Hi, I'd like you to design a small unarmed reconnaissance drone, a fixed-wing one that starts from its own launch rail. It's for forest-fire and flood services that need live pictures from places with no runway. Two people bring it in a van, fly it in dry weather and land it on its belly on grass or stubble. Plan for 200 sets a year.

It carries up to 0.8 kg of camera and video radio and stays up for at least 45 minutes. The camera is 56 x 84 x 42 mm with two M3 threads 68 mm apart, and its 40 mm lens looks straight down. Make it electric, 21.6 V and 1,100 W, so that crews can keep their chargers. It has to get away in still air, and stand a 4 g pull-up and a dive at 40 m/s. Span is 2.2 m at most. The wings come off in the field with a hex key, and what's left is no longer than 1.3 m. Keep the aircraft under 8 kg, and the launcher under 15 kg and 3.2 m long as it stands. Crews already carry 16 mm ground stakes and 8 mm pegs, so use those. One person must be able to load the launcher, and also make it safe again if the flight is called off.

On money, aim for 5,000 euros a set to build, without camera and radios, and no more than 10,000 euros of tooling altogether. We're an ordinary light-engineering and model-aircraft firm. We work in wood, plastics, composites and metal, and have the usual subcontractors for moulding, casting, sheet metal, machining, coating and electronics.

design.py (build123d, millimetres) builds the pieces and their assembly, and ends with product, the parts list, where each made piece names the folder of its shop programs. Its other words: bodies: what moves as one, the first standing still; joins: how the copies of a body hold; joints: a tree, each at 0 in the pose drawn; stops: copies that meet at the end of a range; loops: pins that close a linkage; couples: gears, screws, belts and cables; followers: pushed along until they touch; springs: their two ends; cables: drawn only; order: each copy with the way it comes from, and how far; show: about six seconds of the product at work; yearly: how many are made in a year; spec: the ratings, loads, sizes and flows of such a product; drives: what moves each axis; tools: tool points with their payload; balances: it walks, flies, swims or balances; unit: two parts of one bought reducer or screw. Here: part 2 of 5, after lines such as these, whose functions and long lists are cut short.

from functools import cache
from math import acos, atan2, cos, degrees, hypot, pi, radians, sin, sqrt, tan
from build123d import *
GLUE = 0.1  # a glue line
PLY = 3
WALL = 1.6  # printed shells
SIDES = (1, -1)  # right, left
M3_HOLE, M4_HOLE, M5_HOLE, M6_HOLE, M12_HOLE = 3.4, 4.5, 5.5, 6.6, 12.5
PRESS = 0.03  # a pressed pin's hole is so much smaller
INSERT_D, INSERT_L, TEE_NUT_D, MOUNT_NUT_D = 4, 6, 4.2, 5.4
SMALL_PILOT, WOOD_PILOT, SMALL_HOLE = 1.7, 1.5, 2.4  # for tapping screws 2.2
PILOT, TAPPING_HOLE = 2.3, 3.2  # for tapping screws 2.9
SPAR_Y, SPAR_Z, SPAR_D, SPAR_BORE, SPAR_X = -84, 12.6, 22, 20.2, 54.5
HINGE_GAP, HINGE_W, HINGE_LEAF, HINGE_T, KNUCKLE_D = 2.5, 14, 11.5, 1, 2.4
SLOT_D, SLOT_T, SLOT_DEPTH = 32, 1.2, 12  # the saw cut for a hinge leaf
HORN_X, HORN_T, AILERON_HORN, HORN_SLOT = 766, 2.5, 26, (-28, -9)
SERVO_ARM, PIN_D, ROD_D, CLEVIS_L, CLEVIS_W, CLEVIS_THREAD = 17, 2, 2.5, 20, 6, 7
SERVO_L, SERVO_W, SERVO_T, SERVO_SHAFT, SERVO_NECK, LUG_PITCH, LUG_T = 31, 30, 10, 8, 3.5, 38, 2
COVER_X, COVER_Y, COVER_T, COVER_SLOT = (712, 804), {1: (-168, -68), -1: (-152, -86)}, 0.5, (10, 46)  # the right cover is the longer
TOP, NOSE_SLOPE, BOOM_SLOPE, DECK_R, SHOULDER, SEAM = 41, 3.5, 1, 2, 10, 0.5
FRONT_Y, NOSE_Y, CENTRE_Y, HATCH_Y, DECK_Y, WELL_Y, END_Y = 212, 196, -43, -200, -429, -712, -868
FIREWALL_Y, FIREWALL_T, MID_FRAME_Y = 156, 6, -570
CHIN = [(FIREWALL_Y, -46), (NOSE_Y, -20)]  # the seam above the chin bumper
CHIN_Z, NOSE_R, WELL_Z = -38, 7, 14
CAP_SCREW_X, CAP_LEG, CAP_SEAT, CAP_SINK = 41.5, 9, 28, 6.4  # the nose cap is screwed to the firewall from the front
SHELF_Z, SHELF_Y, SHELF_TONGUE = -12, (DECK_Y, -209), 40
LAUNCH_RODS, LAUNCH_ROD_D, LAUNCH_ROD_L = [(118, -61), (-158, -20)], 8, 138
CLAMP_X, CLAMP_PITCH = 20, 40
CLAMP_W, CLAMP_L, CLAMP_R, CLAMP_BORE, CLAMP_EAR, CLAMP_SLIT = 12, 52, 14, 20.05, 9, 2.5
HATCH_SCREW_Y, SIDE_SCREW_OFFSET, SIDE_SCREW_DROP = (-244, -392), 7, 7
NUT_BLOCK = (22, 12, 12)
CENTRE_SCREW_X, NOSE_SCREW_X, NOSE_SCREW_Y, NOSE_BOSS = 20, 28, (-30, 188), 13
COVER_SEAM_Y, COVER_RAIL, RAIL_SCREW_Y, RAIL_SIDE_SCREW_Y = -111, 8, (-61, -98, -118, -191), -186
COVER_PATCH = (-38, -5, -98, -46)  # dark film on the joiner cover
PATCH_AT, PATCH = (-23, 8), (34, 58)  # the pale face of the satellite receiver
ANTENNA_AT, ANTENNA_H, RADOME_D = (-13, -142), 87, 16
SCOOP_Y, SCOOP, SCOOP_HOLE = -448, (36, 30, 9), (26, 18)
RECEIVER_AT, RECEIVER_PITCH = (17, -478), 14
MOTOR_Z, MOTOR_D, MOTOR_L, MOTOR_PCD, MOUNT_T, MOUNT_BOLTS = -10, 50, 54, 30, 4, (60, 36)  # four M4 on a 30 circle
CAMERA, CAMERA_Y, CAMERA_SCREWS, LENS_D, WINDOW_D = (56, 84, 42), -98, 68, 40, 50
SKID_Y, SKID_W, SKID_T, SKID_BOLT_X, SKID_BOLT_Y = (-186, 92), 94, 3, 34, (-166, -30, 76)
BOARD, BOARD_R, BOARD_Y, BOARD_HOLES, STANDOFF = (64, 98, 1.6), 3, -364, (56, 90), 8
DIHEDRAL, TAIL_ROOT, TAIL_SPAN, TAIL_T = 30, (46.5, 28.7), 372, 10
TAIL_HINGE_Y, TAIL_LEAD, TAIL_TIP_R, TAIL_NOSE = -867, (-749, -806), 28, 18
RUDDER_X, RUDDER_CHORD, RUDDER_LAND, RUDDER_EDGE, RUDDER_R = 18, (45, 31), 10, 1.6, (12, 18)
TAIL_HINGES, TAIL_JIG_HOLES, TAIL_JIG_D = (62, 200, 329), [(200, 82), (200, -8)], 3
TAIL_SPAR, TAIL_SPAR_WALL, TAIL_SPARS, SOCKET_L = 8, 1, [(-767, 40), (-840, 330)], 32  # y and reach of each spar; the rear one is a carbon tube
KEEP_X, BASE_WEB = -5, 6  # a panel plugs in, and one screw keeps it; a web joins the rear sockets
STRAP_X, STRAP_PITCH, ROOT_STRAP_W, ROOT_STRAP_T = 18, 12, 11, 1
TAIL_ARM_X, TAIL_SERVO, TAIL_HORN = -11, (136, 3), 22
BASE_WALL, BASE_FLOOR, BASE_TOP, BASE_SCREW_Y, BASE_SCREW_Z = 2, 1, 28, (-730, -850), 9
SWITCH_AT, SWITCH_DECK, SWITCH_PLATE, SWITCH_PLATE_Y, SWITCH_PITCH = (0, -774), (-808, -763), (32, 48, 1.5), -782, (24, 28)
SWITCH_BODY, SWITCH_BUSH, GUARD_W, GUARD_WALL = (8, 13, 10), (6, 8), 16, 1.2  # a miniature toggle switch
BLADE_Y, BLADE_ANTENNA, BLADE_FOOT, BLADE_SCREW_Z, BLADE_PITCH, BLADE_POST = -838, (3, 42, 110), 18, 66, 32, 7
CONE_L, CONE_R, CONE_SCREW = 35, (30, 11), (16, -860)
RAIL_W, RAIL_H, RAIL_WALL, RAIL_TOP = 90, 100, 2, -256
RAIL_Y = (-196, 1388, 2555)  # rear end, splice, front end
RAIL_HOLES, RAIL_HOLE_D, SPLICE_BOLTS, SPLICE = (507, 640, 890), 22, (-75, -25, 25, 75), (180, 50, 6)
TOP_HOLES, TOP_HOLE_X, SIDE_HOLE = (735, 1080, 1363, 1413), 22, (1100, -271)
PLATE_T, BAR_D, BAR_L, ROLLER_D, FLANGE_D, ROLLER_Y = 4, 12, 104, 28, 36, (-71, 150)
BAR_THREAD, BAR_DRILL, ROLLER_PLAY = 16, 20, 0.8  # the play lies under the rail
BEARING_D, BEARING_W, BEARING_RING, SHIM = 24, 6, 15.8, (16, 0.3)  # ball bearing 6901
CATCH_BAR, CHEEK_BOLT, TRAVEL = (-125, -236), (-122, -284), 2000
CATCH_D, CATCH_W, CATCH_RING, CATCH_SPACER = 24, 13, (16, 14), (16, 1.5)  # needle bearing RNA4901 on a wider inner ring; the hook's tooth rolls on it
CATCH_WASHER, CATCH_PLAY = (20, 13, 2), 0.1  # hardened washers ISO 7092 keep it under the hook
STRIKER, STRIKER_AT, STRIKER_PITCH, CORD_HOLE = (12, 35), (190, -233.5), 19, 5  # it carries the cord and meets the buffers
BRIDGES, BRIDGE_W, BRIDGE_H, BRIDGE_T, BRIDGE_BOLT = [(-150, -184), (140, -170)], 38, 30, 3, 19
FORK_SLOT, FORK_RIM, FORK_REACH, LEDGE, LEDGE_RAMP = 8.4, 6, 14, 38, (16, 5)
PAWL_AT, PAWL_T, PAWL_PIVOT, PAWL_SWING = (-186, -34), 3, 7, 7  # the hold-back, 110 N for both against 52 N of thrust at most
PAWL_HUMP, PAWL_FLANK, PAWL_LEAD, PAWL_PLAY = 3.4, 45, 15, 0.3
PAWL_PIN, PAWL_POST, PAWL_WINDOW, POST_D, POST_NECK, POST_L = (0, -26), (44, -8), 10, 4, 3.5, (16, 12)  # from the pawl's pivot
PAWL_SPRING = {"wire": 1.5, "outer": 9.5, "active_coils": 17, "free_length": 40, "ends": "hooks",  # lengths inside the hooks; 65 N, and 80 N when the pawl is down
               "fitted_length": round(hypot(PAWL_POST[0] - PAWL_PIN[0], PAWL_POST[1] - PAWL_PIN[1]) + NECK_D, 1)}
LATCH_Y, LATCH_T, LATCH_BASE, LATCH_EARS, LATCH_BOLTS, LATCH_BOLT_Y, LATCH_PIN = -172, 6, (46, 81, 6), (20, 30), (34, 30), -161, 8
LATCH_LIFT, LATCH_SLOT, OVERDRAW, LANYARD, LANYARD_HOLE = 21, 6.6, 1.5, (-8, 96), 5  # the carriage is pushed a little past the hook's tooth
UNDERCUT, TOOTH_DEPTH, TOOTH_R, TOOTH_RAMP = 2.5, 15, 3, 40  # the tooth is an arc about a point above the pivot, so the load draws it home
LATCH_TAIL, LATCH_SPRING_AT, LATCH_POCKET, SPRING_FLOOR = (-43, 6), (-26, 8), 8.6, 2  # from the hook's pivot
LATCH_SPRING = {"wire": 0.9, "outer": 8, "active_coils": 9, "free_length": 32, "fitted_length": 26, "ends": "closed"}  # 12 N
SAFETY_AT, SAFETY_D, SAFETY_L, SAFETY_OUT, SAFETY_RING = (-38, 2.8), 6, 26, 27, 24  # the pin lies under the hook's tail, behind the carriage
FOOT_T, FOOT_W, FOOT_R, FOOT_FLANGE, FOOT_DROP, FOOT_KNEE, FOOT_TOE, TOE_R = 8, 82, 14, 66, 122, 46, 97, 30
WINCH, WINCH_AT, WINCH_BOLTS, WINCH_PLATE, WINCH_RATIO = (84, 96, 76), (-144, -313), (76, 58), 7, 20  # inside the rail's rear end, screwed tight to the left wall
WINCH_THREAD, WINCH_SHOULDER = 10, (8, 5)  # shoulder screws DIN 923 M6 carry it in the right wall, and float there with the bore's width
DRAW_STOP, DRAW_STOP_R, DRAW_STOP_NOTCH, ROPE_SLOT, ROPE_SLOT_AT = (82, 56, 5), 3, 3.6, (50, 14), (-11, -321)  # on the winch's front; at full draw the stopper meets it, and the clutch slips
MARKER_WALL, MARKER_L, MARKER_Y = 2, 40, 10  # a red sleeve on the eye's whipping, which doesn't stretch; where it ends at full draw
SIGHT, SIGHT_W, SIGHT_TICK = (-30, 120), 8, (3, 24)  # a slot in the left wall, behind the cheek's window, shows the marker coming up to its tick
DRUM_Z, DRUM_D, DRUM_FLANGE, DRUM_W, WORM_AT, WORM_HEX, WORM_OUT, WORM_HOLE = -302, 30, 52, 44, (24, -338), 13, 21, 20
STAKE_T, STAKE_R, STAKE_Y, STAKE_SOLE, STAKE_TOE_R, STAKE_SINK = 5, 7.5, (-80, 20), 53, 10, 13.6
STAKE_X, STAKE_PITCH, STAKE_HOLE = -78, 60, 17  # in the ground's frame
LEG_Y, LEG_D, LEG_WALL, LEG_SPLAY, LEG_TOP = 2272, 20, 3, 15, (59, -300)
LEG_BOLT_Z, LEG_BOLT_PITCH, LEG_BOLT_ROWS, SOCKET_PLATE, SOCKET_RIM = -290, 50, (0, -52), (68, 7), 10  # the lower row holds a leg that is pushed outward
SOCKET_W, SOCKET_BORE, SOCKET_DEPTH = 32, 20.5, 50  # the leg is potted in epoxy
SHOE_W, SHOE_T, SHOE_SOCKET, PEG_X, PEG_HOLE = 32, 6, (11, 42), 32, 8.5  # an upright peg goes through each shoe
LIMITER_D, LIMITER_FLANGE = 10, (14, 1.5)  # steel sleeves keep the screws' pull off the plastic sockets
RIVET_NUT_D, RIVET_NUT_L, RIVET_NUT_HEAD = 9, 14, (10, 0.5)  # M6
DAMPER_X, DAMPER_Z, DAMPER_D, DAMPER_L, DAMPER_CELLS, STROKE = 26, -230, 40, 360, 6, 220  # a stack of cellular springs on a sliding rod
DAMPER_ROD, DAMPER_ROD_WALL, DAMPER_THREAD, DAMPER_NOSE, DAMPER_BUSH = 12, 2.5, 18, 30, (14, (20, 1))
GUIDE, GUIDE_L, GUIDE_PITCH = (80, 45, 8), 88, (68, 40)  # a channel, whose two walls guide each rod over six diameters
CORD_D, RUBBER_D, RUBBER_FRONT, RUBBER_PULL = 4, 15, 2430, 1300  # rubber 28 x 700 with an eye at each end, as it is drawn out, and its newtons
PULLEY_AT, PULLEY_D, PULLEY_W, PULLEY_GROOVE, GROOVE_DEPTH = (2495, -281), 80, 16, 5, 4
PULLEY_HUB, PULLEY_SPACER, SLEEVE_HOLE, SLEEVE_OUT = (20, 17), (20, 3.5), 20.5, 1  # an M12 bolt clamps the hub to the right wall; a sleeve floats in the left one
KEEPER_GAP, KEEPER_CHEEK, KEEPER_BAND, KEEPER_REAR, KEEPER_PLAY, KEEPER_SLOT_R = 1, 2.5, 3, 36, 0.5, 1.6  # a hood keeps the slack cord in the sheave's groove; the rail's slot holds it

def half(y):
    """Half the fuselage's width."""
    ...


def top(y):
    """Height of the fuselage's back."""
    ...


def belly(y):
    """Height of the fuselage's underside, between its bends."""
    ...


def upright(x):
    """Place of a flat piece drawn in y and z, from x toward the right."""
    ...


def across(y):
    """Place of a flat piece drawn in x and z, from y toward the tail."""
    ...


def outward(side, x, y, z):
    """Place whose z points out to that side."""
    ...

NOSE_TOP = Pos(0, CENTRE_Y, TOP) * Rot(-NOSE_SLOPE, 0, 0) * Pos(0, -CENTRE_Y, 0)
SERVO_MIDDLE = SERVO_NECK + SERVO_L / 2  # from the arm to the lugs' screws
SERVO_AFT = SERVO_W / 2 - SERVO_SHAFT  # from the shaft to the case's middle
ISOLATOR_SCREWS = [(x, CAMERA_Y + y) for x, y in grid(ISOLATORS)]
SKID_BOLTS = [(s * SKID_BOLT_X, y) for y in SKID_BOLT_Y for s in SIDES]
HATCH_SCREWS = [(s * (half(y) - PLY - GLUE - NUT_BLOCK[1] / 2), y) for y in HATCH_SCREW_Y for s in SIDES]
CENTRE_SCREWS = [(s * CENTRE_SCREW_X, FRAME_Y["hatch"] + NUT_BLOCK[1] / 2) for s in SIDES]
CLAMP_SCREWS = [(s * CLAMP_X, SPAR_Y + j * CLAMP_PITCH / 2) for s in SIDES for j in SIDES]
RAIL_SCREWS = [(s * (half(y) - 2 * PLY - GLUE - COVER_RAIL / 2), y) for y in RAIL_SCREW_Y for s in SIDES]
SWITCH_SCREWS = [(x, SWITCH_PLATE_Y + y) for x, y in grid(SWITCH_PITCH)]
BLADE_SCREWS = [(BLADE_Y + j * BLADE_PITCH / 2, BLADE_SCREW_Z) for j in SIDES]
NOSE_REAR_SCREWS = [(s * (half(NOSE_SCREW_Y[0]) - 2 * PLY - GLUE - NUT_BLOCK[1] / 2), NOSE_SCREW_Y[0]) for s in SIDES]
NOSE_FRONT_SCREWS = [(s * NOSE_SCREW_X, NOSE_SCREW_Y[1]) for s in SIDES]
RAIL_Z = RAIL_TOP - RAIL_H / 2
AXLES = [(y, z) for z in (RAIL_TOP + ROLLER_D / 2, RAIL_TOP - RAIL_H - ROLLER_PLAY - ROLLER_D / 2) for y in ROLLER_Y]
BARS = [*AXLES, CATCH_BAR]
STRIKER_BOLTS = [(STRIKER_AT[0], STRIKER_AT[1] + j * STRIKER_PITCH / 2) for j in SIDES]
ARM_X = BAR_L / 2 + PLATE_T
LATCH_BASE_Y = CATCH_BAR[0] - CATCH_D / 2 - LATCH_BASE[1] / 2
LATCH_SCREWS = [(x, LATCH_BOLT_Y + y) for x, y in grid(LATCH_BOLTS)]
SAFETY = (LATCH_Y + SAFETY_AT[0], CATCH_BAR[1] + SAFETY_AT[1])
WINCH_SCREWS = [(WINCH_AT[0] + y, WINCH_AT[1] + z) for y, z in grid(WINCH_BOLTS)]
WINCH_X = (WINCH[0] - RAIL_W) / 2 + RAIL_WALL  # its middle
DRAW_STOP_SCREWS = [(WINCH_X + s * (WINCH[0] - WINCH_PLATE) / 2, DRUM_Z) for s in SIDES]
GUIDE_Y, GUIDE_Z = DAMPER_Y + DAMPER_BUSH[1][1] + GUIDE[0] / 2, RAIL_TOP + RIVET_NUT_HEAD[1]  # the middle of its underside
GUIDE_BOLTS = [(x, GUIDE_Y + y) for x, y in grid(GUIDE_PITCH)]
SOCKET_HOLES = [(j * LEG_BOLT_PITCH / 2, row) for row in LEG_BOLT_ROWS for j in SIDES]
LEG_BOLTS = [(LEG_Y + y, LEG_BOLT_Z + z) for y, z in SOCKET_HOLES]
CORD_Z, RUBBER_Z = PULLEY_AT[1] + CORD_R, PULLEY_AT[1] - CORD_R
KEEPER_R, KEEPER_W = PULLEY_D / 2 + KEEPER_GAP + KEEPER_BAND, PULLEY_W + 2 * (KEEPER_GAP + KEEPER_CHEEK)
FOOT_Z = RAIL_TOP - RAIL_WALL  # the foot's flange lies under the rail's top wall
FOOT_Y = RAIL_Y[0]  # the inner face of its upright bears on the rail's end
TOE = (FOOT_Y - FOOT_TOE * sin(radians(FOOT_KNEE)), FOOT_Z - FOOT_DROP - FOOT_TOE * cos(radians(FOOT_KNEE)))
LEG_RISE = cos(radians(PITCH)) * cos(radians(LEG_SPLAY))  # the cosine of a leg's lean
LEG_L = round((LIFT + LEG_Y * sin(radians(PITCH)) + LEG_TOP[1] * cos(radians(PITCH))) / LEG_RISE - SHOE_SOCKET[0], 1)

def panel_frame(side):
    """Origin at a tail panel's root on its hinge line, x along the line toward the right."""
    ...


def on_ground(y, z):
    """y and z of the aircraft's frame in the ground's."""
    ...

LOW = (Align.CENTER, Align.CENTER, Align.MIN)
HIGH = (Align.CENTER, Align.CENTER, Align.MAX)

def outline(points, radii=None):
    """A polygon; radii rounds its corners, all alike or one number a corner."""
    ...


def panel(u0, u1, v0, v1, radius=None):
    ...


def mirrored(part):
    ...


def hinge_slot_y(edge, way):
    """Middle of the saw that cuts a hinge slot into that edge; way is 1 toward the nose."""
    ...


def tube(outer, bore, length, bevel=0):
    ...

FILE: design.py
def make_shelf():
    y0, y1 = SHELF_Y
    w = [half(y) - PLY - 0.3 for y in SHELF_Y]
    with BuildPart() as shelf:
        with BuildSketch():
            add(outline([(w[0], y0 + GLUE), (w[1], y1), (-w[1], y1), (-w[0], y0 + GLUE)]))
            add(panel(-SHELF_TONGUE / 2, SHELF_TONGUE / 2, y0 - PLY - 1, y0 + 1))
            with Locations((0, BOARD_Y)):
                RectangleRounded(BOARD_HOLES[0] - 12, BOARD[1], 6, mode=Mode.SUBTRACT)
                with GridLocations(*BOARD_HOLES, 2, 2):
                    Circle(M3_HOLE / 2, mode=Mode.SUBTRACT)
            with Locations((0, BOARD_Y + BOARD[1] / 2 + 15)):  # the power leads
                RectangleRounded(64, 18, 6, mode=Mode.SUBTRACT)
        extrude(amount=PLY)
    return shelf.part


def deck_outline(y0, y1):
    return outline([(half(y0), y0), (half(y1), y1), (-half(y1), y1), (-half(y0), y0)])


def deck(y0, y1, holes, vent=None):
    """A panel of the fuselage's back, with round edges; its skin is z = 0."""
    with BuildPart() as piece:
        extrude(deck_outline(y0, y1), -PLY)
        fillet(piece.edges().group_by(Axis.Z)[-1].sort_by(lambda edge: abs(edge.center().X))[-2:], DECK_R)
        for place, d in holes:
            with Locations(place):
                Hole(d / 2)
        if vent:
            extrude(vent, -PLY, mode=Mode.SUBTRACT)
    return piece.part


def scoop_vent():
    return panel(-SCOOP_HOLE[0] / 2, SCOOP_HOLE[0] / 2, SCOOP_Y - SCOOP_HOLE[1] / 2, SCOOP_Y + SCOOP_HOLE[1] / 2, 4)


RECEIVER_SCREWS = [(RECEIVER_AT[0] + s * RECEIVER_PITCH / 2, RECEIVER_AT[1]) for s in SIDES]
DECKS = {"joiner": (COVER_SEAM_Y + SEAM, CENTRE_Y - SEAM, [*[(p, M5_HOLE) for p in CLAMP_SCREWS], *[(p, SMALL_HOLE) for p in RAIL_SCREWS[:4]]]),
         "centre": (HATCH_Y, COVER_SEAM_Y - SEAM, [*[(p, SMALL_HOLE) for p in RAIL_SCREWS[4:]], *[(p, M3_HOLE) for p in CENTRE_SCREWS], (ANTENNA_AT, 6.5)]),  # SMA bulkhead
         "hatch": (DECK_Y + 2 * SEAM, HATCH_Y - 2 * SEAM, [(p, M3_HOLE) for p in HATCH_SCREWS]),
         "boom": (WELL_Y + GLUE, DECK_Y, [(p, M3_HOLE) for p in RECEIVER_SCREWS])}


def make_joiner_cover():
    return deck(*DECKS["joiner"])


def make_cover_patch():
    with BuildPart() as patch:
        with BuildSketch():
            add(panel(*COVER_PATCH, 1))
            with Locations((-CLAMP_X, SPAR_Y + CLAMP_PITCH / 2)):  # round the clamp's washer
                Circle(5.5, mode=Mode.SUBTRACT)
        extrude(amount=COVER_T)
    return patch.part


def make_centre_cover():
    return deck(*DECKS["centre"])


def make_hatch():
    return deck(*DECKS["hatch"])


def make_boom_deck():
    return deck(*DECKS["boom"], scoop_vent())


def make_scoop():
    """The outlet of the cooling air, open to the rear."""
    width, length, height = SCOOP
    with BuildPart() as scoop:
        extrude(upright(0) * outline([(length / 2, 0), (length / 2, 2), (0, height - 1), (-length / 2, height), (-length / 2, 0)], [0, 0, 20, 0, 0]), width / 2, both=True)
        extrude(upright(0) * outline([(length / 2 - 5, 0), (length / 2 - 5, 2), (0, height - 1 - WALL), (-length / 2, height - WALL), (-length / 2, 0)], [0, 0, 18, 0, 0]),
                SCOOP_HOLE[0] / 2 + 1, both=True, mode=Mode.SUBTRACT)
    return scoop.part


def nose_section(y, inset, drop):
    """Across the nose's back, with its round shoulders; drawn in x and z."""
    w, z = half(y) - inset, top(y) - inset
    return across(y) * outline([(w, z - drop), (w, z), (-w, z), (-w, z - drop)], [0, SHOULDER - 0.5 - inset, SHOULDER - 0.5 - inset, 0])


def make_nose_cover():
    rear, front = CENTRE_Y + SEAM, NOSE_Y - SEAM
    with BuildPart() as cover:
        loft([nose_section(y, 0, SHOULDER - 0.05) for y in (rear, front)], ruled=True)
        for y0, y1 in ((rear - 1, 60), (60 + WALL, front + 1)):
            loft([nose_section(y, WALL, SHOULDER) for y in (y0, y1)], ruled=True, mode=Mode.SUBTRACT)
        with Locations(Pos(0, 60, top(60) - 5)):  # the cross rib clears the battery's straps
            Box(2 * half(60) - 14, 6, SHOULDER, align=HIGH, mode=Mode.SUBTRACT)
        with Locations(*[NOSE_TOP * Pos(x, y, -1) for x, y in NOSE_REAR_SCREWS + NOSE_FRONT_SCREWS]):
            Cylinder(4, NOSE_BOSS - 1, align=HIGH)
            Hole(M3_HOLE / 2)
        with Locations(NOSE_TOP * Pos(*PATCH_AT)):
            Box(PATCH[0] + 0.4, PATCH[1] + 0.4, 8, mode=Mode.SUBTRACT)
    return cover.part


def nose_skin(inset):
    """The nose ahead of the firewall, or the room in it."""
    w = half(NOSE_Y) - inset
    rear = FIREWALL_Y - 10
    with BuildPart() as skin:
        extrude(upright(0) * outline([(rear, belly(rear) + inset), (FRONT_Y - inset, CHIN_Z + inset), (FRONT_Y - inset, top(FRONT_Y) - inset), (rear, top(rear) - inset)]), w, both=True)
        long_edges = [e for e in skin.edges() if abs(e.center().X) > 1 and rear + 5 < e.center().Y < FRONT_Y - 5]
        fillet([e for e in long_edges if e.center().Z > 0], SHOULDER - 0.5 - inset)
        fillet([e for e in skin.edges() if e.center().Y > FRONT_Y - inset - 1], NOSE_R - inset)
    return skin.part


def chin_seam(lift):
    """All that lies under the seam of the chin bumper, drawn in y and z."""
    (y0, z0), (y1, z1) = CHIN
    return upright(0) * outline([(y0 + GLUE, z0 + lift), (2 * y1 - y0, 2 * z1 - z0 + lift), (2 * y1 - y0, -90), (y0 + GLUE, -90)])


def make_nose_cap():
    with BuildPart() as cap:
        add(nose_skin(0))
        add(nose_skin(PLY + GLUE), mode=Mode.SUBTRACT)
        extrude(across(NOSE_Y + 0.05) * panel(-70, 70, -90, 50), 70, mode=Mode.SUBTRACT)
        extrude(chin_seam(0), 70, both=True, mode=Mode.SUBTRACT)
        with Locations(*[(s * (half(NOSE_Y) - PLY - 0.2 - 1.6), NOSE_Y - 1, 0) for s in SIDES]):  # tongues inside the sides
            Box(3.2, 22, 22)
        with Locations(*[(s * (half(NOSE_Y) - PLY - 0.6), NOSE_Y + 5, 0) for s in SIDES]):
            Box(2, 8, 22)
        with Locations(*[(s * (CAP_SCREW_X + CAP_LEG / 2 + 1), NOSE_Y - 1, 0) for s in SIDES]):  # webs from the tongues to the legs
            Box(4, 22, 2)
        with Locations(*[across(FIREWALL_Y) * Pos(s * CAP_SCREW_X, 0) for s in SIDES]):  # legs to the firewall
            Cylinder(CAP_LEG / 2, FRONT_Y - FIREWALL_Y - 1, align=HIGH)
            Hole(M3_HOLE / 2, FRONT_Y - FIREWALL_Y)
            with Locations((0, 0, -CAP_SEAT)):
                Cylinder(CAP_SINK / 2, FRONT_Y - FIREWALL_Y, align=HIGH, mode=Mode.SUBTRACT)
        with Locations(*[NOSE_TOP * Pos(x, y + 8, -NOSE_BOSS) for x, y in NOSE_FRONT_SCREWS]):  # lugs for the cover
            Box(10, 28, 9, align=HIGH)
        with Locations(*[NOSE_TOP * Pos(x, y, -NOSE_BOSS) for x, y in NOSE_FRONT_SCREWS]):
            Hole(INSERT_D / 2, 10)
        rib = [(NOSE_Y + 0.05, 6), (FRONT_Y - 2.5, 6), (FRONT_Y - 2.5, top(FRONT_Y) - 3), (NOSE_Y + 0.05, top(NOSE_Y) - 1.5)]
        extrude(upright(0) * outline(rib), NOSE_SCREW_X + 8, both=True)  # an arch over the motor
        with Locations(across(FRONT_Y) * Pos(0, MOTOR_Z)):
            Cylinder(MOTOR_D / 2 + 3, 34, mode=Mode.SUBTRACT)
    return cap.part


def make_chin_bumper():
    with BuildPart() as chin:
        add(nose_skin(0))
        add(nose_skin(PLY + GLUE), mode=Mode.SUBTRACT)
        extrude(chin_seam(-GLUE), 70, both=True, mode=Mode.INTERSECT)
        (y0, z0), (y1, z1) = CHIN
        tongue = outline([(y0 + 12, z0 - 1), (y1 - 4, z1 - 10), (y1 - 4, z1 + 5), (y0 + 12, z0 + 20)])
        for s in SIDES:  # tongues inside the sides
            extrude(upright(s * (half(y0 + 12) - PLY - GLUE - 0.9)) * tongue, 0.9, both=True)
            extrude(upright(s * (half(y0 + 12) - PLY + 0.5)) * outline([(y0 + 12, z0 - 1), (y1 - 4, z1 - 10), (y1 - 4, z1 - 4), (y0 + 12, z0 + 6)]), 1, both=True)
        with Locations(across(FRONT_Y) * Pos(0, MOTOR_Z)):  # the gap round the motor lets the cooling air in
            Cylinder(MOTOR_D / 2 + 3, 44, mode=Mode.SUBTRACT)
    return chin.part


def make_nut_block():
    """Carries an insert for a cover's screw; its top is z = 0."""
    length, width, height = NUT_BLOCK
    with BuildPart() as block:
        Box(width, length, height, align=HIGH)
        Hole(INSERT_D / 2, height)
        with Locations(*[outward(1, width / 2, j * SIDE_SCREW_OFFSET, -SIDE_SCREW_DROP) for j in SIDES]):
            Hole(PILOT / 2, width)
    return block.part


def make_joiner_saddle():
    """Between a clamp and the joiner cover; origin on the joiner's axis."""
    height = TOP - PLY - SPAR_Z
    with BuildPart() as saddle:
        with BuildSketch(Plane.YZ):
            add(panel(-CLAMP_L / 2, CLAMP_L / 2, CLAMP_EAR, height, 2))
            add(panel(-CLAMP_R, CLAMP_R, 0, height - 4, 5), mode=Mode.SUBTRACT)
        extrude(amount=CLAMP_W / 2, both=True)
        with Locations(*[(0, j * CLAMP_PITCH / 2, height) for j in SIDES]):
            Hole(M5_HOLE / 2)
    return saddle.part


def clamp_outline():
    with BuildSketch() as clamp:
        RectangleRounded(CLAMP_L, 2 * CLAMP_EAR, 2)
        Circle(CLAMP_R)
        fillet([v for v in clamp.vertices() if abs(v.X) < CLAMP_R and abs(v.Y) > 1], 5)
    return clamp.sketch.face()


def make_joiner_clamp():
    """A slit collar, drawn in y and z about the joiner's axis; the rear screw draws it shut."""
    ears = [Pos(j * CLAMP_PITCH / 2, CLAMP_EAR, CLAMP_W / 2) * Rot(-90, 0, 0) for j in SIDES]
    with BuildPart() as clamp:
        extrude(clamp_outline(), CLAMP_W, dir=(0, 0, 1))
        Hole(CLAMP_BORE / 2)
        Box(CLAMP_L, CLAMP_SLIT, CLAMP_W, align=(Align.MAX, Align.MIN, Align.MIN), mode=Mode.SUBTRACT)
        with Locations(*ears):
            Hole(2.5)  # M5
        with Locations(ears[1]):
            Hole(M5_HOLE / 2, CLAMP_EAR - 1)
    return clamp.part


def make_launch_rod():
    return tube(LAUNCH_ROD_D, 0, LAUNCH_ROD_L, 0.5)


MOTOR_SCREWS = [(MOTOR_PCD / 2 * cos(radians(a)), MOTOR_PCD / 2 * sin(radians(a))) for a in range(0, 360, 90)]


def mount_outline():
    with BuildSketch() as cross:
        Circle(MOTOR_D / 2 - 2)
        for way in SIDES:
            SlotCenterToCenter(hypot(*MOUNT_BOLTS), 13, rotation=way * degrees(atan2(MOUNT_BOLTS[1], MOUNT_BOLTS[0])))
        fillet([v for v in cross.vertices() if abs(hypot(v.X, v.Y) - MOTOR_D / 2 + 2) < 0.01 and abs(v.Y) > 1], 4.5)
    return cross.sketch.face()


def make_motor_mount():
    """Its countersunk face, z = MOUNT_T, lies on the firewall."""
    with BuildPart() as mount:
        extrude(mount_outline(), MOUNT_T)
        with Locations((0, 0, MOUNT_T)):
            Hole(7)
            with Locations(*MOTOR_SCREWS):
                CounterSinkHole(M4_HOLE / 2, 4.6, counter_sink_angle=90)
            with GridLocations(*MOUNT_BOLTS, 2, 2):
                Hole(M4_HOLE / 2)
    return mount.part


def skid_outline():
    return panel(-SKID_W / 2, SKID_W / 2, *SKID_Y, 16)


def make_skid():
    """Its running face is z = SKID_T."""
    with BuildPart() as skid:
        extrude(skid_outline(), SKID_T)
        chamfer(skid.edges().group_by(Axis.Z)[-1], 1.5)
        with Locations((0, CAMERA_Y, SKID_T)):
            Hole(LENS_D / 2 + 1)
        with Locations(*[(x, y, SKID_T) for x, y in ISOLATOR_SCREWS + SKID_BOLTS]):
            CounterSinkHole(M3_HOLE / 2, 3.5, counter_sink_angle=90)
    return skid.part


def make_camera_window():
    return tube(WINDOW_D, 0, PLY)


def make_hub_board():
    with BuildPart() as board:
        with BuildSketch():
            RectangleRounded(*BOARD[:2], BOARD_R)
            with GridLocations(*BOARD_HOLES, 2, 2):
                Circle(1.6, mode=Mode.SUBTRACT)
        extrude(amount=BOARD[2])
    return board.part


# Tail

def tail_plan(inset=0):
    """A fixed panel from above, y from its hinge line; inset draws the leading edge and the tip in."""
    root, tip = (y - TAIL_HINGE_Y for y in TAIL_LEAD)
    slope = (tip - root) / TAIL_SPAN
    shift, end = inset * hypot(1, slope), TAIL_SPAN - inset
    return [(-10, root - 10 * slope - shift), (end, root + end * slope - shift), (end, -10)]


def tail_grooves():
    """Spar grooves in a panel's underside."""
    w = TAIL_SPAR / 2 + GLUE
    return [panel(-10, reach + 4, y - TAIL_HINGE_Y - w, y - TAIL_HINGE_Y + w, 3.5) for y, reach in TAIL_SPARS]


SPAR_PLACES = [y - TAIL_HINGE_Y for y, _ in TAIL_SPARS]
STRAP_SCREWS = [(STRAP_X + j * STRAP_PITCH / 2, SPAR_PLACES[0]) for j in SIDES]


@cache
def make_right_tail_panel():
    edge = tail_plan(TAIL_NOSE)
    with BuildPart() as tail:
        with BuildLine() as path:
            FilletPolyline(*edge, radius=TAIL_TIP_R - TAIL_NOSE)
        way = (Vector(edge[1]) - Vector(edge[0])).normalized()
        with BuildSketch(Plane(edge[0], x_dir=(-way.Y, way.X, 0), z_dir=way)):
            Ellipse(TAIL_NOSE, TAIL_T / 2)
            Rectangle(2 * TAIL_NOSE, TAIL_T, align=(Align.MIN, Align.CENTER), mode=Mode.INTERSECT)
        sweep(path=path.line)
        extrude(outline([*edge, (-10, -10)], [0, TAIL_TIP_R - TAIL_NOSE, 0, 0]), TAIL_T / 2, both=True)
        extrude(panel(0, 400, HINGE_GAP / 2, 200), TAIL_T, both=True, mode=Mode.INTERSECT)
        for groove in tail_grooves():
            extrude(Pos(0, 0, TAIL_SPAR - TAIL_T / 2) * groove, -TAIL_T, mode=Mode.SUBTRACT)
        with Locations(*[(x, hinge_slot_y(HINGE_GAP / 2, 1), 0) for x in TAIL_HINGES]):
            Cylinder(SLOT_D / 2, SLOT_T, mode=Mode.SUBTRACT)
        with Locations(*STRAP_SCREWS):
            Cylinder(SMALL_HOLE / 2, TAIL_T, align=LOW, mode=Mode.SUBTRACT)
        with Locations(TAIL_JIG_HOLES[0]):
            Hole(TAIL_JIG_D / 2)
    return tail.part


def make_left_tail_panel():
    return mirrored(make_right_tail_panel())


def rudder_chord(x):
    return RUDDER_CHORD[0] + (RUDDER_CHORD[1] - RUDDER_CHORD[0]) * (x - RUDDER_X) / (TAIL_SPAN - RUDDER_X)


def rudder_section(x, grow=0):
    t, edge, nose, land = TAIL_T / 2 + grow, RUDDER_EDGE / 2 + grow, grow - HINGE_GAP / 2, -HINGE_GAP / 2 - RUDDER_LAND
    return upright(x) * outline([(nose, -t), (nose, t), (land, t), (-rudder_chord(x) - grow, edge), (-rudder_chord(x) - grow, -edge), (land, -t)])


def rudder_plan():
    return outline([(RUDDER_X, -HINGE_GAP / 2), (RUDDER_X, -RUDDER_CHORD[0] + 0.2), (TAIL_SPAN, -RUDDER_CHORD[1] + 0.2), (TAIL_SPAN, -HINGE_GAP / 2)], [0, *RUDDER_R, 0])


def make_ruddervator():
    with BuildPart() as rudder:
        loft([rudder_section(x) for x in (RUDDER_X, TAIL_SPAN)], ruled=True)
        extrude(rudder_plan(), TAIL_T, both=True, mode=Mode.INTERSECT)
        with Locations(*[(x, hinge_slot_y(-HINGE_GAP / 2, -1), 0) for x in TAIL_HINGES]):
            Cylinder(SLOT_D / 2, SLOT_T, mode=Mode.SUBTRACT)
        with Locations(TAIL_JIG_HOLES[1]):
            Hole(TAIL_JIG_D / 2)
    return rudder.part


@cache
def make_right_tail_horn():
    """A shoe on the ruddervator's root, and a lever that reaches in to the pushrod."""
    with BuildPart() as horn:
        loft([rudder_section(x, 1.2) for x in (RUDDER_X - 4, RUDDER_X + 34)], ruled=True)
        extrude(panel(RUDDER_X - 3, RUDDER_X + 30, -RUDDER_CHORD[0] + 5, -5, [13, 14, 14, 0]), TAIL_T, both=True, mode=Mode.INTERSECT)
        loft([rudder_section(x, GLUE) for x in (RUDDER_X - GLUE, RUDDER_X + 40)], ruled=True, mode=Mode.SUBTRACT)
        extrude(upright(RUDDER_X - 3) * outline([(-16, 5.5), (-5, 5.5), (-3, 10.5), (3, 10.5), (3, 16), (-7, 16)]), 11)
        extrude(upright(RUDDER_X) * panel(-7, 3, 10.5, 16), TAIL_ARM_X - RUDDER_X)
        with BuildSketch(Plane.YZ.offset(TAIL_ARM_X)):
            add(outline([(-7, 10.5), (3, 10.5), (3.2, TAIL_HORN + 3.2), (-3.2, TAIL_HORN + 3.2)], [0, 0, 3, 3]))
            with Locations((0, TAIL_HORN)):
                Circle(PIN_D / 2 + 0.05, mode=Mode.SUBTRACT)
        extrude(amount=HORN_T / 2, both=True)
    return horn.part


def make_left_tail_horn():
    return mirrored(make_right_tail_horn())


def tail_spar(reach, wall=None, pilots=()):
    with BuildPart() as spar:
        with BuildSketch(Plane.YZ.offset(reach)):
            Rectangle(TAIL_SPAR, TAIL_SPAR)
            if wall:
                Rectangle(TAIL_SPAR - 2 * wall, TAIL_SPAR - 2 * wall, mode=Mode.SUBTRACT)
        extrude(amount=1 - SOCKET_L - reach)
        for x in pilots:
            with Locations((x, 0, TAIL_SPAR / 2)):
                Hole(WOOD_PILOT / 2)
    return spar.part


SPAR_PILOTS = [KEEP_X, *[x for x, _ in STRAP_SCREWS]]


def make_front_tail_spar():
    return tail_spar(TAIL_SPARS[0][1], pilots=SPAR_PILOTS)


def make_root_strap():
    """Its head is screwed to the front spar, its tail glued to the panel."""
    pitch = SPAR_PLACES[0] - SPAR_PLACES[1]
    with BuildPart() as strap:
        with BuildSketch() as shape:
            SlotCenterToCenter(STRAP_PITCH, ROOT_STRAP_W)
            with Locations((0, -pitch / 2 - 1)):
                SlotCenterToCenter(pitch - 2, ROOT_STRAP_W - 1, rotation=90)
            fillet([v for v in shape.vertices() if abs(v.Y + ROOT_STRAP_W / 2) < 0.01 and abs(v.X) < ROOT_STRAP_W / 2], 0.9)
            with Locations(*[(j * STRAP_PITCH / 2, 0) for j in SIDES]):
                Circle(SMALL_HOLE / 2, mode=Mode.SUBTRACT)
        extrude(amount=ROOT_STRAP_T)
    return strap.part


def make_switch_plate():
    """The switch is put through it from behind."""
    with BuildPart() as plate:
        with BuildSketch():
            RectangleRounded(*SWITCH_PLATE[:2], 2)
            with Locations((SWITCH_AT[0], SWITCH_AT[1] - SWITCH_PLATE_Y)):
                Circle(SWITCH_BUSH[0] / 2 + 0.15, mode=Mode.SUBTRACT)
            with GridLocations(*SWITCH_PITCH, 2, 2):
                Circle(SMALL_HOLE / 2, mode=Mode.SUBTRACT)
        extrude(amount=SWITCH_PLATE[2])
    return plate.part


def make_tail_base():
    """An open trough on the end of the boom, for panels, servos, switch and blade antenna."""
    front, rear, root, t = WELL_Y - 0.3, END_Y, panel_frame(1), TAIL_T / 2
    corner = [(root * Pos(0, 0, z)).position for z in (-t - BASE_WALL, -t)]
    keel = [(p.X - (p.Z - z) / tan(radians(DIHEDRAL)), z) for p, z in zip(corner, (BASE_FLOOR, BASE_FLOOR + BASE_WALL))]
    vee = [(0, BASE_FLOOR), keel[0], (corner[0].X, corner[0].Z), (corner[1].X, corner[1].Z), keel[1], (0, BASE_FLOOR + BASE_WALL)]
    room = [(0, BASE_FLOOR + 1), (keel[0][0], BASE_FLOOR + 1), (half(rear) - 1, corner[0].Z - (corner[0].X - half(rear) + 1) * tan(radians(DIHEDRAL)) + 1), (half(rear) - 1, BASE_TOP), (0, BASE_TOP)]
    with BuildPart() as base:
        extrude(across(front) * outline(vee), front - rear)
        with Locations((half(TAIL_LEAD[0]), TAIL_LEAD[0], 0)):
            Box(20, 60, 60, align=(Align.MIN, Align.MIN, Align.MIN), mode=Mode.SUBTRACT)
        rim = [(half(front), front), (half(front) - BASE_WALL, front), (half(rear) - BASE_WALL, rear), (half(rear), rear)]
        extrude(Pos(0, 0, WELL_Z) * outline(rim), BASE_TOP - WELL_Z)
        with Locations(root * Pos(0, TAIL_LEAD[0] - TAIL_HINGE_Y, -1)):  # the pad that the panel butts on
            Box(4, TAIL_LEAD[0] - TAIL_HINGE_Y - 2, TAIL_T + 2, align=(Align.MAX, Align.MAX, Align.CENTER))
        for y in (front, rear + BASE_WALL):  # end walls
            extrude(across(y) * outline(room), BASE_WALL)
        extrude(Pos(0, 0, BASE_TOP - BASE_WALL) * panel(0, half(rear) - 1, *SWITCH_DECK), BASE_WALL)
        with Locations(*[(half(y - 7) - PLY - GLUE, y, BASE_SCREW_Z - 4) for y in BASE_SCREW_Y]):
            Box(10, 14, 9.5, align=(Align.MAX, Align.CENTER, Align.MIN))
        with Locations(*[(x, y, BASE_TOP) for x, y in SWITCH_SCREWS if x > 0]):
            Cylinder(2.5, 6, align=HIGH)
            Hole(SMALL_PILOT / 2, 6)
        web = [(root * Pos(6 - SOCKET_L, 0, z)).position for z in (-t - 1, t)]
        extrude(across(TAIL_SPARS[1][0]) * outline([*room[:2], *[(p.X, p.Z) for p in web], (0, BLADE_FOOT)]), BASE_WEB / 2, both=True)
        with Locations(*[root * Pos(0, y, -1) for y in SPAR_PLACES]):
            Box(SOCKET_L + WALL, TAIL_SPAR + 4, TAIL_SPAR + 4, align=(Align.MAX, Align.CENTER, Align.CENTER))
            Box(2 * SOCKET_L, TAIL_SPAR + 2 * GLUE, TAIL_SPAR + 2 * GLUE, mode=Mode.SUBTRACT)
        with Locations(root * Pos(KEEP_X, SPAR_PLACES[0], t)):
            Hole(SMALL_HOLE / 2, 3)
        lugs = [root * Pos(TAIL_ARM_X - SERVO_MIDDLE, TAIL_SERVO[0] - SERVO_AFT + j * LUG_PITCH / 2, TAIL_SERVO[1] - LUG_T / 2) for j in SIDES]
        with Locations(*lugs):
            Box(12, 7, TAIL_SERVO[1] + t, align=HIGH)
            Hole(SMALL_PILOT / 2, 7)
        with Locations(*[outward(1, half(y), y, BASE_SCREW_Z) for y in BASE_SCREW_Y]):
            Cylinder(PILOT / 2, 11, align=HIGH, mode=Mode.SUBTRACT)
        with Locations((*CONE_SCREW, BASE_TOP - BASE_WALL)):
            Cylinder(3.5, BASE_TOP - BASE_WALL - 6, align=HIGH)
            Cylinder(PILOT / 2, 10, align=HIGH, mode=Mode.SUBTRACT)
            Box(12, 20, 4, align=LOW, mode=Mode.SUBTRACT)
        mirror(about=Plane.YZ)
        with Locations((0, BLADE_Y, BASE_FLOOR + 1)):  # the blade antenna's slot
            Box(BLADE_ANTENNA[0] + 4, BLADE_ANTENNA[1] + 4, BASE_TOP, align=LOW)
        with Locations(*[outward(1, -BLADE_ANTENNA[0] / 2, y, z) for y, z in BLADE_SCREWS]):  # posts for its screws
            with Locations((-4, 0, 0)):
                Box(BLADE_SCREW_Z + 4 - BLADE_FOOT, BLADE_POST, BLADE_POST, align=(Align.MIN, Align.CENTER, Align.MAX))
            Hole(SMALL_PILOT / 2, BLADE_POST)
        with Locations((0, BLADE_Y, BLADE_FOOT)):
            Box(BLADE_ANTENNA[0] + 2 * GLUE, BLADE_ANTENNA[1] + 2 * GLUE, 30, align=LOW, mode=Mode.SUBTRACT)
        with Locations((0, BLADE_Y + BLADE_ANTENNA[1] / 2, BLADE_FOOT + 2)):  # its lead
            Box(BLADE_ANTENNA[0] + 2 * GLUE, 8, 4, mode=Mode.SUBTRACT)
        with Locations((*SWITCH_AT, BASE_TOP)):
            Box(SWITCH_BODY[0] + 6, SWITCH_BODY[1] + 11, 2 * BASE_WALL + 1, mode=Mode.SUBTRACT)
        extrude(across(front + 1) * panel(-13, 13, 9, 23, 4), 4, mode=Mode.SUBTRACT)  # leads
    return base.part


def cone_skin(inset):
    w = half(END_Y) - inset
    with BuildPart() as skin:
        extrude(Pos(0, 0, belly(END_Y) + inset) * panel(-w, w, END_Y - CONE_L + inset, END_Y + 20, [CONE_R[0] - inset] * 2 + [0, 0]), BASE_TOP - belly(END_Y) - 2 * inset)
        fillet([e for e in skin.edges().filter_by(Plane.XY) if e.center().Y < END_Y + 19], CONE_R[1] - inset)
    return skin.part


def make_tail_cone():
    x, y = CONE_SCREW
    with BuildPart() as cone:
        add(cone_skin(0))
        add(cone_skin(WALL), mode=Mode.SUBTRACT)
        extrude(across(END_Y + 30) * panel(-60, 60, -20, 40), 30.2, mode=Mode.SUBTRACT)
        with Locations(*[(s * x, y + 4, BASE_TOP) for s in SIDES]):  # tongues on the tail base
            Box(11, 18, BASE_WALL, align=(Align.CENTER, Align.MAX, Align.MAX))
        with Locations(*[(s * x, y, BASE_TOP) for s in SIDES]):
            Hole(TAPPING_HOLE / 2, 3)
    return cone.part

# Launcher

def rail_holes(front):
    """A rail's holes: in its side walls (side, y, z, diameter), and in its top wall (x, y, diameter)."""
    both = [(RAIL_Y[1] + y, RAIL_Z, M6_HOLE) for y in SPLICE_BOLTS if (y > 0) == front]
    in_top = [(s * TOP_HOLE_X, y, M6_HOLE) for y in TOP_HOLES if (y > RAIL_Y[1]) == front for s in SIDES]
    if front:
        both += [(y, z, RIVET_NUT_D) for y, z in LEG_BOLTS]
        single = [(1, *PULLEY_AT, M12_HOLE), (-1, *PULLEY_AT, SLEEVE_HOLE)]
        in_top += [(x, y, RIVET_NUT_D) for x, y in GUIDE_BOLTS]
    else:
        both += [*[(y, RAIL_Z, RAIL_HOLE_D) for y in RAIL_HOLES], (*SIDE_HOLE, M6_HOLE)]
        single = [(s, y, z, d) for s, d in ((1, WINCH_SHOULDER[0] + 0.2), (-1, M6_HOLE)) for y, z in WINCH_SCREWS]
        in_top += [(x, y, M6_HOLE) for x, y in LATCH_SCREWS]
    return [*[(s, *hole) for s in SIDES for hole in both], *single], in_top


def pulley_slot():
    w, y = KEEPER_W / 2 + KEEPER_PLAY, PULLEY_AT[0]
    return panel(-w, w, y - KEEPER_REAR - KEEPER_PLAY, y + KEEPER_R + KEEPER_PLAY, KEEPER_SLOT_R)


def sight_slot():
    """Drawn in y and z, with the tick of full draw across it."""
    with BuildSketch() as slot:
        with Locations((sum(SIGHT) / 2, RUBBER_Z)):
            SlotOverall(SIGHT[1] - SIGHT[0], SIGHT_W)
        with Locations((MARKER_Y, RUBBER_Z)):
            SlotOverall(*SIGHT_TICK[::-1], rotation=90)
    return slot.sketch.face()


def rail(front):
    y0, y1 = RAIL_Y[front:front + 2]
    sideways, in_top = rail_holes(front)
    with BuildPart() as piece:
        with BuildSketch(Plane(across(y1))):
            with Locations((0, RAIL_Z)):
                RectangleRounded(RAIL_W, RAIL_H, RAIL_WALL + 1)
                RectangleRounded(RAIL_W - 2 * RAIL_WALL, RAIL_H - 2 * RAIL_WALL, 1, mode=Mode.SUBTRACT)
        extrude(amount=y1 - y0)
        for side, y, z, d in sideways:
            with Locations(outward(side, RAIL_W / 2, y, z)):
                Hole(d / 2, 2 * RAIL_WALL)
        for x, y, d in in_top:
            with Locations((x, y, RAIL_TOP)):
                Hole(d / 2, 2 * RAIL_WALL)
        if front:
            extrude(Pos(0, 0, RAIL_TOP) * pulley_slot(), -2 * RAIL_WALL, mode=Mode.SUBTRACT)
        else:
            extrude(upright(-RAIL_W / 2) * sight_slot(), 2 * RAIL_WALL, dir=(1, 0, 0), mode=Mode.SUBTRACT)
    return piece.part


def make_rear_rail():
    return rail(False)


def make_front_rail():
    return rail(True)


def make_splice_plate():
    with BuildPart() as plate:
        with BuildSketch():
            RectangleRounded(*SPLICE[:2], 6)
        extrude(amount=SPLICE[2])
        with Locations(*[(y, 0, SPLICE[2]) for y in SPLICE_BOLTS]):
            Hole(3)  # M6
    return plate.part


def make_foot():
    """Bent plate: a flange in the rail, an upright over the rail's end, and a toe that digs in against the recoil."""
    inner = [(RAIL_Y[0] + FOOT_FLANGE, FOOT_Z - FOOT_T), (FOOT_Y, FOOT_Z - FOOT_T), (FOOT_Y, FOOT_Z - FOOT_DROP), TOE]
    a = radians(FOOT_KNEE)
    outer = [(TOE[0] - FOOT_T * cos(a), TOE[1] + FOOT_T * sin(a)), (FOOT_Y - FOOT_T, FOOT_Z - FOOT_DROP + FOOT_T * tan(a / 2)), (FOOT_Y - FOOT_T, FOOT_Z), (inner[0][0], FOOT_Z)]
    with BuildPart() as foot:
        extrude(upright(0) * outline(inner + outer, [0, FOOT_R, FOOT_R + FOOT_T, 0, 0, FOOT_R, FOOT_R + FOOT_T, 0]), FOOT_W / 2, both=True)
        fillet([e for e in foot.edges() if abs(e.length - FOOT_T) < 0.01 and e.center().Z < TOE[1] + FOOT_T], TOE_R)
        with Locations(*[(x, y, FOOT_Z) for x, y in LATCH_SCREWS]):
            Hole(3, FOOT_T + 1)  # M6
        with Locations(across(FOOT_Y + 1) * Pos(*WORM_AT)):  # the winch's drive
            Cylinder(WORM_HOLE / 2, FOOT_T + 2, align=LOW, mode=Mode.SUBTRACT)
    return foot.part


STAKE_SCREWS = [on_ground(*place) for place in WINCH_SCREWS]
STAKE_HOLES = [(STAKE_X, sum(STAKE_Y) / 2 + j * STAKE_PITCH / 2) for j in SIDES]


def stake_web():
    """The stake bracket above its bend, drawn in the ground's y and z."""
    (y, z), (rear, front), knee = WINCH_AT, STAKE_Y, STAKE_R + STAKE_T
    corners = [on_ground(y + i * (WINCH[1] / 2 + 2), z + j * (WINCH[2] / 2 + 3)) for i, j in ((1, -1), (1, 1), (-1, 1), (-1, -1))]
    with BuildSketch() as web:
        add(outline([(rear, knee), (front, knee), (front, 3 * knee), *corners, (rear, 3 * knee)], [0, 0, 20, 20, 8, 8, 20, 20]))
        add(panel(rear + 20, front - 28, 3 * knee, 100, 12), mode=Mode.SUBTRACT)
    return web.sketch


def make_stake_bracket():
    """On the rail's left wall, in the ground's frame: two upright stakes through its sole take the blow of the stopping carriage."""
    inner, outer, edge, knee = -RAIL_W / 2, -RAIL_W / 2 - STAKE_T, -RAIL_W / 2 - STAKE_SOLE, STAKE_R + STAKE_T
    with BuildPart() as bracket:
        with BuildSketch(Plane(across(STAKE_Y[1]))):
            add(outline([(inner, 2 * knee), (inner, 0), (edge, 0), (edge, STAKE_T), (outer, STAKE_T), (outer, 2 * knee)], [0, knee, 0, 0, STAKE_R, 0]))
        extrude(amount=STAKE_Y[1] - STAKE_Y[0])
        fillet(bracket.edges().filter_by(Axis.Z).group_by(Axis.X)[0], STAKE_TOE_R)
        extrude(upright(outer) * stake_web(), STAKE_T)
        with Locations(*[(x, y, STAKE_T) for x, y in STAKE_HOLES]):
            Hole(STAKE_HOLE / 2, STAKE_T)
        with Locations(*[outward(-1, -outer, y, z) for y, z in STAKE_SCREWS]):
            CounterSinkHole(M6_HOLE / 2, STAKE_SINK / 2, STAKE_T, 90)
    return bracket.part


def make_draw_stop():
    """Drawn in x and z. The rope runs through its slot from any place on the drum; the stopper can't."""
    with BuildPart() as stop:
        with BuildSketch():
            with Locations((WINCH_X, ROPE_SLOT_AT[1])):
                RectangleRounded(*DRAW_STOP[:2], DRAW_STOP_R)
            with Locations(ROPE_SLOT_AT):
                SlotOverall(*ROPE_SLOT, mode=Mode.SUBTRACT)
            with Locations(*[(x + s * DRAW_STOP_NOTCH, z) for s, (x, z) in zip(SIDES, DRAW_STOP_SCREWS)]):
                SlotCenterToCenter(2 * DRAW_STOP_NOTCH, DRAW_STOP_NOTCH, mode=Mode.SUBTRACT)
        extrude(amount=DRAW_STOP[2])
    return stop.part


def make_latch_bracket():
    (width, length, base), (ears, high) = LATCH_BASE, LATCH_EARS
    with BuildPart() as bracket:
        Box(width, length, base, align=LOW)
        Box(ears, length, high, align=LOW)
        with Locations((0, 0, base)):
            Box(LATCH_SLOT, length, high, align=LOW, mode=Mode.SUBTRACT)
        with Locations(*[(x, y - LATCH_BASE_Y, base) for x, y in LATCH_SCREWS]):
            Hole(M6_HOLE / 2, base)
        with Locations((0, LATCH_Y + LATCH_SPRING_AT[0] - LATCH_BASE_Y, SPRING_FLOOR)):
            Cylinder(LATCH_POCKET / 2, high, align=LOW, mode=Mode.SUBTRACT)
        for (y, z), d in (((LATCH_Y, CATCH_BAR[1]), LATCH_PIN - PRESS), (SAFETY, SAFETY_D + 0.1)):
            with Locations(outward(1, 0, y - LATCH_BASE_Y, z - RAIL_TOP)):
                Cylinder(d / 2, width, mode=Mode.SUBTRACT)
    return bracket.part


def make_latch_hook():
    """Drawn in y and z about its pin. Its spring lays its belly on the bracket; it rides over the catch roller on its ramp; its heel meets the bracket when the lanyard lifts it (55 N)."""
    reach, drop, a = CATCH_BAR[0] - LATCH_Y, CATCH_BAR[1] - RAIL_TOP - LATCH_BASE[2], radians(LATCH_LIFT)
    heel = [(y * cos(a) - drop * sin(a), -y * sin(a) - drop * cos(a)) for y in (-14, -6)]
    tooth, throat, (y, z) = hypot(reach + OVERDRAW, UNDERCUT) + CATCH_D / 2, CATCH_D / 2 + 0.5, LANYARD
    root, tip = [(sqrt(tooth ** 2 - (height - UNDERCUT) ** 2), height) for height in (throat, -TOOTH_DEPTH)]
    nose = tip[0] + (TOOTH_DEPTH + throat) / tan(radians(TOOTH_RAMP))
    belly = [(6, -11), (12, -drop), (26, -drop), (33, 6), (40, throat)]
    back = [(nose, throat), (nose, 18), (66, 26), (50, 27), (20, 19)]
    lever = [(1, 19), (y + 4, z - 20), (y + 8, z + 8), (y - 8, z + 8), (y - 4, z - 20), (-14, 20)]
    tail = [(LATCH_TAIL[0], LATCH_TAIL[1] + 8), LATCH_TAIL, (heel[0][0], LATCH_TAIL[1])]
    with BuildPart() as hook:
        with BuildSketch() as shape:
            with BuildLine():
                Polyline(tip, *back, *lever, *tail, *heel, *belly, root)
                RadiusArc(root, tip, tooth)
            make_face()
            for corners, radius in (([tip], TOOTH_R), ([root, *back[:2], *tail[:2]], 2), ([*lever[2:4], *belly], 4), ([*back[2:], lever[0], lever[-1]], 8)):
                fillet([shape.vertices().sort_by_distance((*corner, 0))[0] for corner in corners], radius)
            with Locations(LATCH_SPRING_AT):  # the spring's seat
                Rectangle(LATCH_SPRING["outer"] + 1, 4, align=(Align.CENTER, Align.MAX), mode=Mode.SUBTRACT)
            for place, d in (((0, 0), LATCH_PIN + 0.1), (LANYARD, LANYARD_HOLE)):
                with Locations(place):
                    Circle(d / 2, mode=Mode.SUBTRACT)
        extrude(amount=LATCH_T, dir=(0, 0, 1))
    return hook.part


def coil(spring):
    return tube(spring["outer"], spring["outer"] - 2 * spring["wire"], spring["fitted_length"])


def make_latch_spring():
    return coil(LATCH_SPRING)


def make_pawl_spring():
    return coil(PAWL_SPRING)


def make_hold_back_pawl():
    """Drawn in y and z about its pivot. Its hump stands ahead of the rear launch rod; the spring's post, in the window, is its stop both ways."""
    (y, z), r, flank = (a - b for a, b in zip(LAUNCH_RODS[1], PAWL_AT)), LAUNCH_ROD_D / 2, radians(PAWL_FLANK)
    ledge, nose = z - r, PAWL_POST[0] + PAWL_WINDOW
    foot, peak = [(y + (r + PAWL_PLAY) / sin(flank) + (height - z) / tan(flank), height) for height in (ledge - 2, ledge + PAWL_HUMP)]
    lead_in = (nose, peak[1] - (nose - peak[0]) * tan(radians(PAWL_LEAD)))
    with BuildPart() as pawl:
        with BuildSketch():
            add(outline([(-8, foot[1]), foot, peak, lead_in, (nose, -14), (36, -14), (28, -5), (8, -7), (5, PAWL_PIN[1] - 6), (-5, PAWL_PIN[1] - 6)], [7, 1, 1.5, 3, 6, 6, 6, 5, 4, 4]))
            for place, d in (((0, 0), PAWL_PIVOT + 0.1), (PAWL_PIN, POST_D), ((PAWL_POST[0], PAWL_POST[1] + (PAWL_WINDOW - POST_D) / 2), PAWL_WINDOW)):
                with Locations(place):
                    Circle(d / 2, mode=Mode.SUBTRACT)
        extrude(amount=PAWL_T)
    return pawl.part


def carriage_plate(points, radii, holes, window=None, fork=None, drilled=()):
    with BuildPart() as plate:
        with BuildSketch():
            add(outline(points, radii))
            with Locations(*holes):
                Circle(M6_HOLE / 2, mode=Mode.SUBTRACT)
            for place, d in drilled:
                with Locations(place):
                    Circle(d / 2, mode=Mode.SUBTRACT)
            if window:
                add(outline(window, 10), mode=Mode.SUBTRACT)
            if fork:  # open to the front, so that the aircraft flies out of it
                (y, z), r = fork, LAUNCH_ROD_D / 2
                add(outline([(y - r, z - r), (y + 60, z - r), (y + 60, z + r + 6), (y - r, z + FORK_SLOT - r)], [r - 0.5, 0, 0, r - 0.5]), mode=Mode.SUBTRACT)
        extrude(amount=PLATE_T)
    return plate.part


def make_cheek():
    points = [(-150, -222), (204, -213), (204, -300), (164, -384), (-86, -384), (-86, -330), (-150, -310)]
    return carriage_plate(points, 10, BARS + STRIKER_BOLTS, [(-36, -250), (126, -250), (126, -354), (-36, -354)], drilled=[(CHEEK_BOLT, 6)])  # M6


def bridge_bolt(k):
    return BRIDGES[k][0], BRIDGES[k][1] + BRIDGE_BOLT


def on_pawl(place):
    return PAWL_AT[0] + place[0], PAWL_AT[1] + place[1]


def make_rear_arm():
    """The aircraft is set down on the ledge, and slid back over the pawl into the fork."""
    y, z = fork = LAUNCH_RODS[1]
    roof, ledge, lug, lip = z + FORK_SLOT / 2 + FORK_RIM, z - LAUNCH_ROD_D / 2, PAWL_AT[0] - 10, y + LEDGE + LEDGE_RAMP[0]
    points = [(y + FORK_REACH, roof), (lug, roof), (lug, -44), (-172, -72), (-175, -326), (-160, -333), (-136, -302), (-96, -290), (-62, -270), (-58, -230), (-96, -228), (-116, -214),
              (-128, -165), (-138, -64), (lip, ledge - 14), (lip, ledge - LEDGE_RAMP[1]), (y + LEDGE, ledge), (y + FORK_REACH, ledge)]
    return carriage_plate(points, [2, 8, 10, 20, 5, 5, 20, 20, 10, 10, 16, 16, 40, 20, 4, 3, 10, 0], [CATCH_BAR, AXLES[0], CHEEK_BOLT, bridge_bolt(0)], fork=fork,
                          drilled=[(PAWL_AT, 5), (on_pawl(PAWL_POST), POST_D)])  # M5


def make_front_arm():
    y, z = fork = LAUNCH_RODS[0]
    points = [(y + FORK_REACH, z + FORK_SLOT / 2 + FORK_RIM), (y - 16, z + FORK_SLOT / 2 + FORK_RIM), (122, -200), (134, -260), (202, -260), (202, -213), (168, -190), (170, z - 4), (y + FORK_REACH, z - 4)]
    return carriage_plate(points, [2, 8, 30, 10, 10, 10, 20, 14, 0], [*STRIKER_BOLTS, AXLES[1], bridge_bolt(1)], fork=fork)


def make_bridge():
    """A channel between two arms; its underside is z = 0."""
    w, t = ARM_X, BRIDGE_T
    with BuildPart() as bridge:
        extrude(across(0) * outline([(w, BRIDGE_H), (w, 0), (-w, 0), (-w, BRIDGE_H), (t - w, BRIDGE_H), (t - w, t), (w - t, t), (w - t, BRIDGE_H)], [0, 2 * t, 2 * t, 0, 0, t, t, 0]), BRIDGE_W / 2, both=True)
        with Locations(outward(1, w, 0, BRIDGE_BOLT)):
            Hole(M6_HOLE / 2)
    return bridge.part


def make_cross_bar():
    with BuildPart() as bar:
        add(tube(BAR_D, 0, BAR_L, 0.5))
        with Locations(Pos(0, 0, BAR_L), Rot(180, 0, 0)):
            Hole(3, BAR_THREAD)  # M6
            Hole(2.5, BAR_DRILL)
    return bar.part


def make_striker():
    with BuildPart() as striker:
        Box(BAR_L, *STRIKER)
        with Locations(*[outward(s, BAR_L / 2, 0, j * STRIKER_PITCH / 2) for s in SIDES for j in SIDES]):
            Hole(3, BAR_THREAD)  # M6
            Hole(2.5, BAR_DRILL)
        with Locations(across(0) * Pos(0, CORD_Z - STRIKER_AT[1])):
            Hole(CORD_HOLE / 2)
    return striker.part


CATCH_SPACER_L = (BAR_L - CATCH_RING[1]) / 2 - CATCH_WASHER[2] - CATCH_PLAY


def make_catch_spacer():
    return tube(CATCH_SPACER[0], CATCH_SPACER[0] - 2 * CATCH_SPACER[1], CATCH_SPACER_L)


ROLLER_L, ROLLER_WAIST, ROLLER_BORE, ROLLER_SEAT = BAR_L - 1, RAIL_W + 1, 18, BEARING_D - 0.08


def make_roller():
    with BuildPart() as roller:
        Cylinder(FLANGE_D / 2, ROLLER_L)
        with BuildSketch(Plane.XZ):
            with Locations((ROLLER_D / 2, 0)):
                Rectangle(FLANGE_D, ROLLER_WAIST, align=(Align.MIN, Align.CENTER))
        revolve(axis=Axis.Z, mode=Mode.SUBTRACT)
        Hole(ROLLER_BORE / 2)
        with Locations(*[Rot(turn, 0, 0) * Pos(0, 0, ROLLER_L / 2) for turn in (0, 180)]):
            CounterSinkHole(ROLLER_SEAT / 2, ROLLER_SEAT / 2 + 0.5, BEARING_W, 90)
    return roller.part


def make_leg():
    return tube(LEG_D, LEG_D - 2 * LEG_WALL, LEG_L)


def make_leg_shoe():
    with BuildPart() as shoe:
        with BuildSketch():
            with Locations((PEG_X / 2 - 2, 0)):
                SlotCenterToCenter(PEG_X + 4, SHOE_W)
        extrude(amount=SHOE_T)
        with Locations(Rot(0, -degrees(acos(LEG_RISE)), 0)):
            with Locations((0, 0, SHOE_T)):
                Cylinder(LEG_D / 2 + 3, SHOE_SOCKET[1] - SHOE_T, align=LOW)
            with Locations((0, 0, SHOE_SOCKET[1])):
                CounterSinkHole(LEG_D / 2 + GLUE, LEG_D / 2 + 1, SHOE_SOCKET[1] - SHOE_SOCKET[0], 90)
        with BuildSketch():
            with Locations((-4, 0)):
                Circle(LEG_D / 2 + 3)
        extrude(amount=SHOE_T + 0.5)
        with Locations((PEG_X, 0, SHOE_T)):
            Hole(PEG_HOLE / 2, SHOE_T)
    return shoe.part


def in_socket(along, out=0):
    """y and z in a leg socket, so far down the leg and so far outside its axis."""
    a = radians(LEG_SPLAY)
    return LEG_TOP[1] - LEG_BOLT_Z - along * cos(a) + out * sin(a), LEG_TOP[0] - RAIL_W / 2 + along * sin(a) + out * cos(a)


def socket_wedge():
    slope, (y, z) = tan(radians(LEG_SPLAY)), in_socket(SOCKET_DEPTH, SOCKET_W / 2)
    return [(y - z * slope, 0), (SOCKET_RIM, 0), (SOCKET_RIM, z - (SOCKET_RIM - y) * slope), (y, z)]


def make_leg_socket():
    """x along the rail, y up, z away from the rail's side; origin between its upper screws."""
    length, flange = SOCKET_PLATE
    with BuildPart() as socket:
        extrude(upright(0) * outline(socket_wedge()), length / 2, both=True)
        with Locations(*[(s * (SOCKET_W + length) / 2, 0, flange) for s in SIDES]):
            Box(length, 200, 50, align=LOW, mode=Mode.SUBTRACT)
        with Locations(Pos(0, *in_socket(0)) * Rot(90 - LEG_SPLAY, 0, 0)):
            Cylinder(SOCKET_BORE / 2, SOCKET_DEPTH + 1, align=LOW, mode=Mode.SUBTRACT)
            Cone(0, SOCKET_BORE / 2, 0.3 * SOCKET_BORE, align=HIGH, mode=Mode.SUBTRACT)
        with Locations(*[(x, y, flange) for x, y in SOCKET_HOLES]):
            Hole(LIMITER_D / 2 + GLUE, flange)
    return socket.part


GUIDE_HOLES = [*[(s * DAMPER_X, DAMPER_Z - GUIDE_Z, DAMPER_BUSH[0] - PRESS) for s in SIDES], (0, CORD_Z - GUIDE_Z, CORD_D + 4)]  # bushes and cord


def make_damper_channel():
    base, high, wall = GUIDE
    with BuildPart() as channel:
        Box(GUIDE_L, base, high, align=LOW)
        with Locations((0, 0, wall)):
            Box(GUIDE_L, base - 2 * wall, high, align=LOW, mode=Mode.SUBTRACT)
            with GridLocations(*GUIDE_PITCH, 2, 2):
                Hole(M6_HOLE / 2, wall)
        for x, z, d in GUIDE_HOLES:
            with Locations(across(-base / 2) * Pos(x, z)):
                Hole(d / 2, base)
    return channel.part
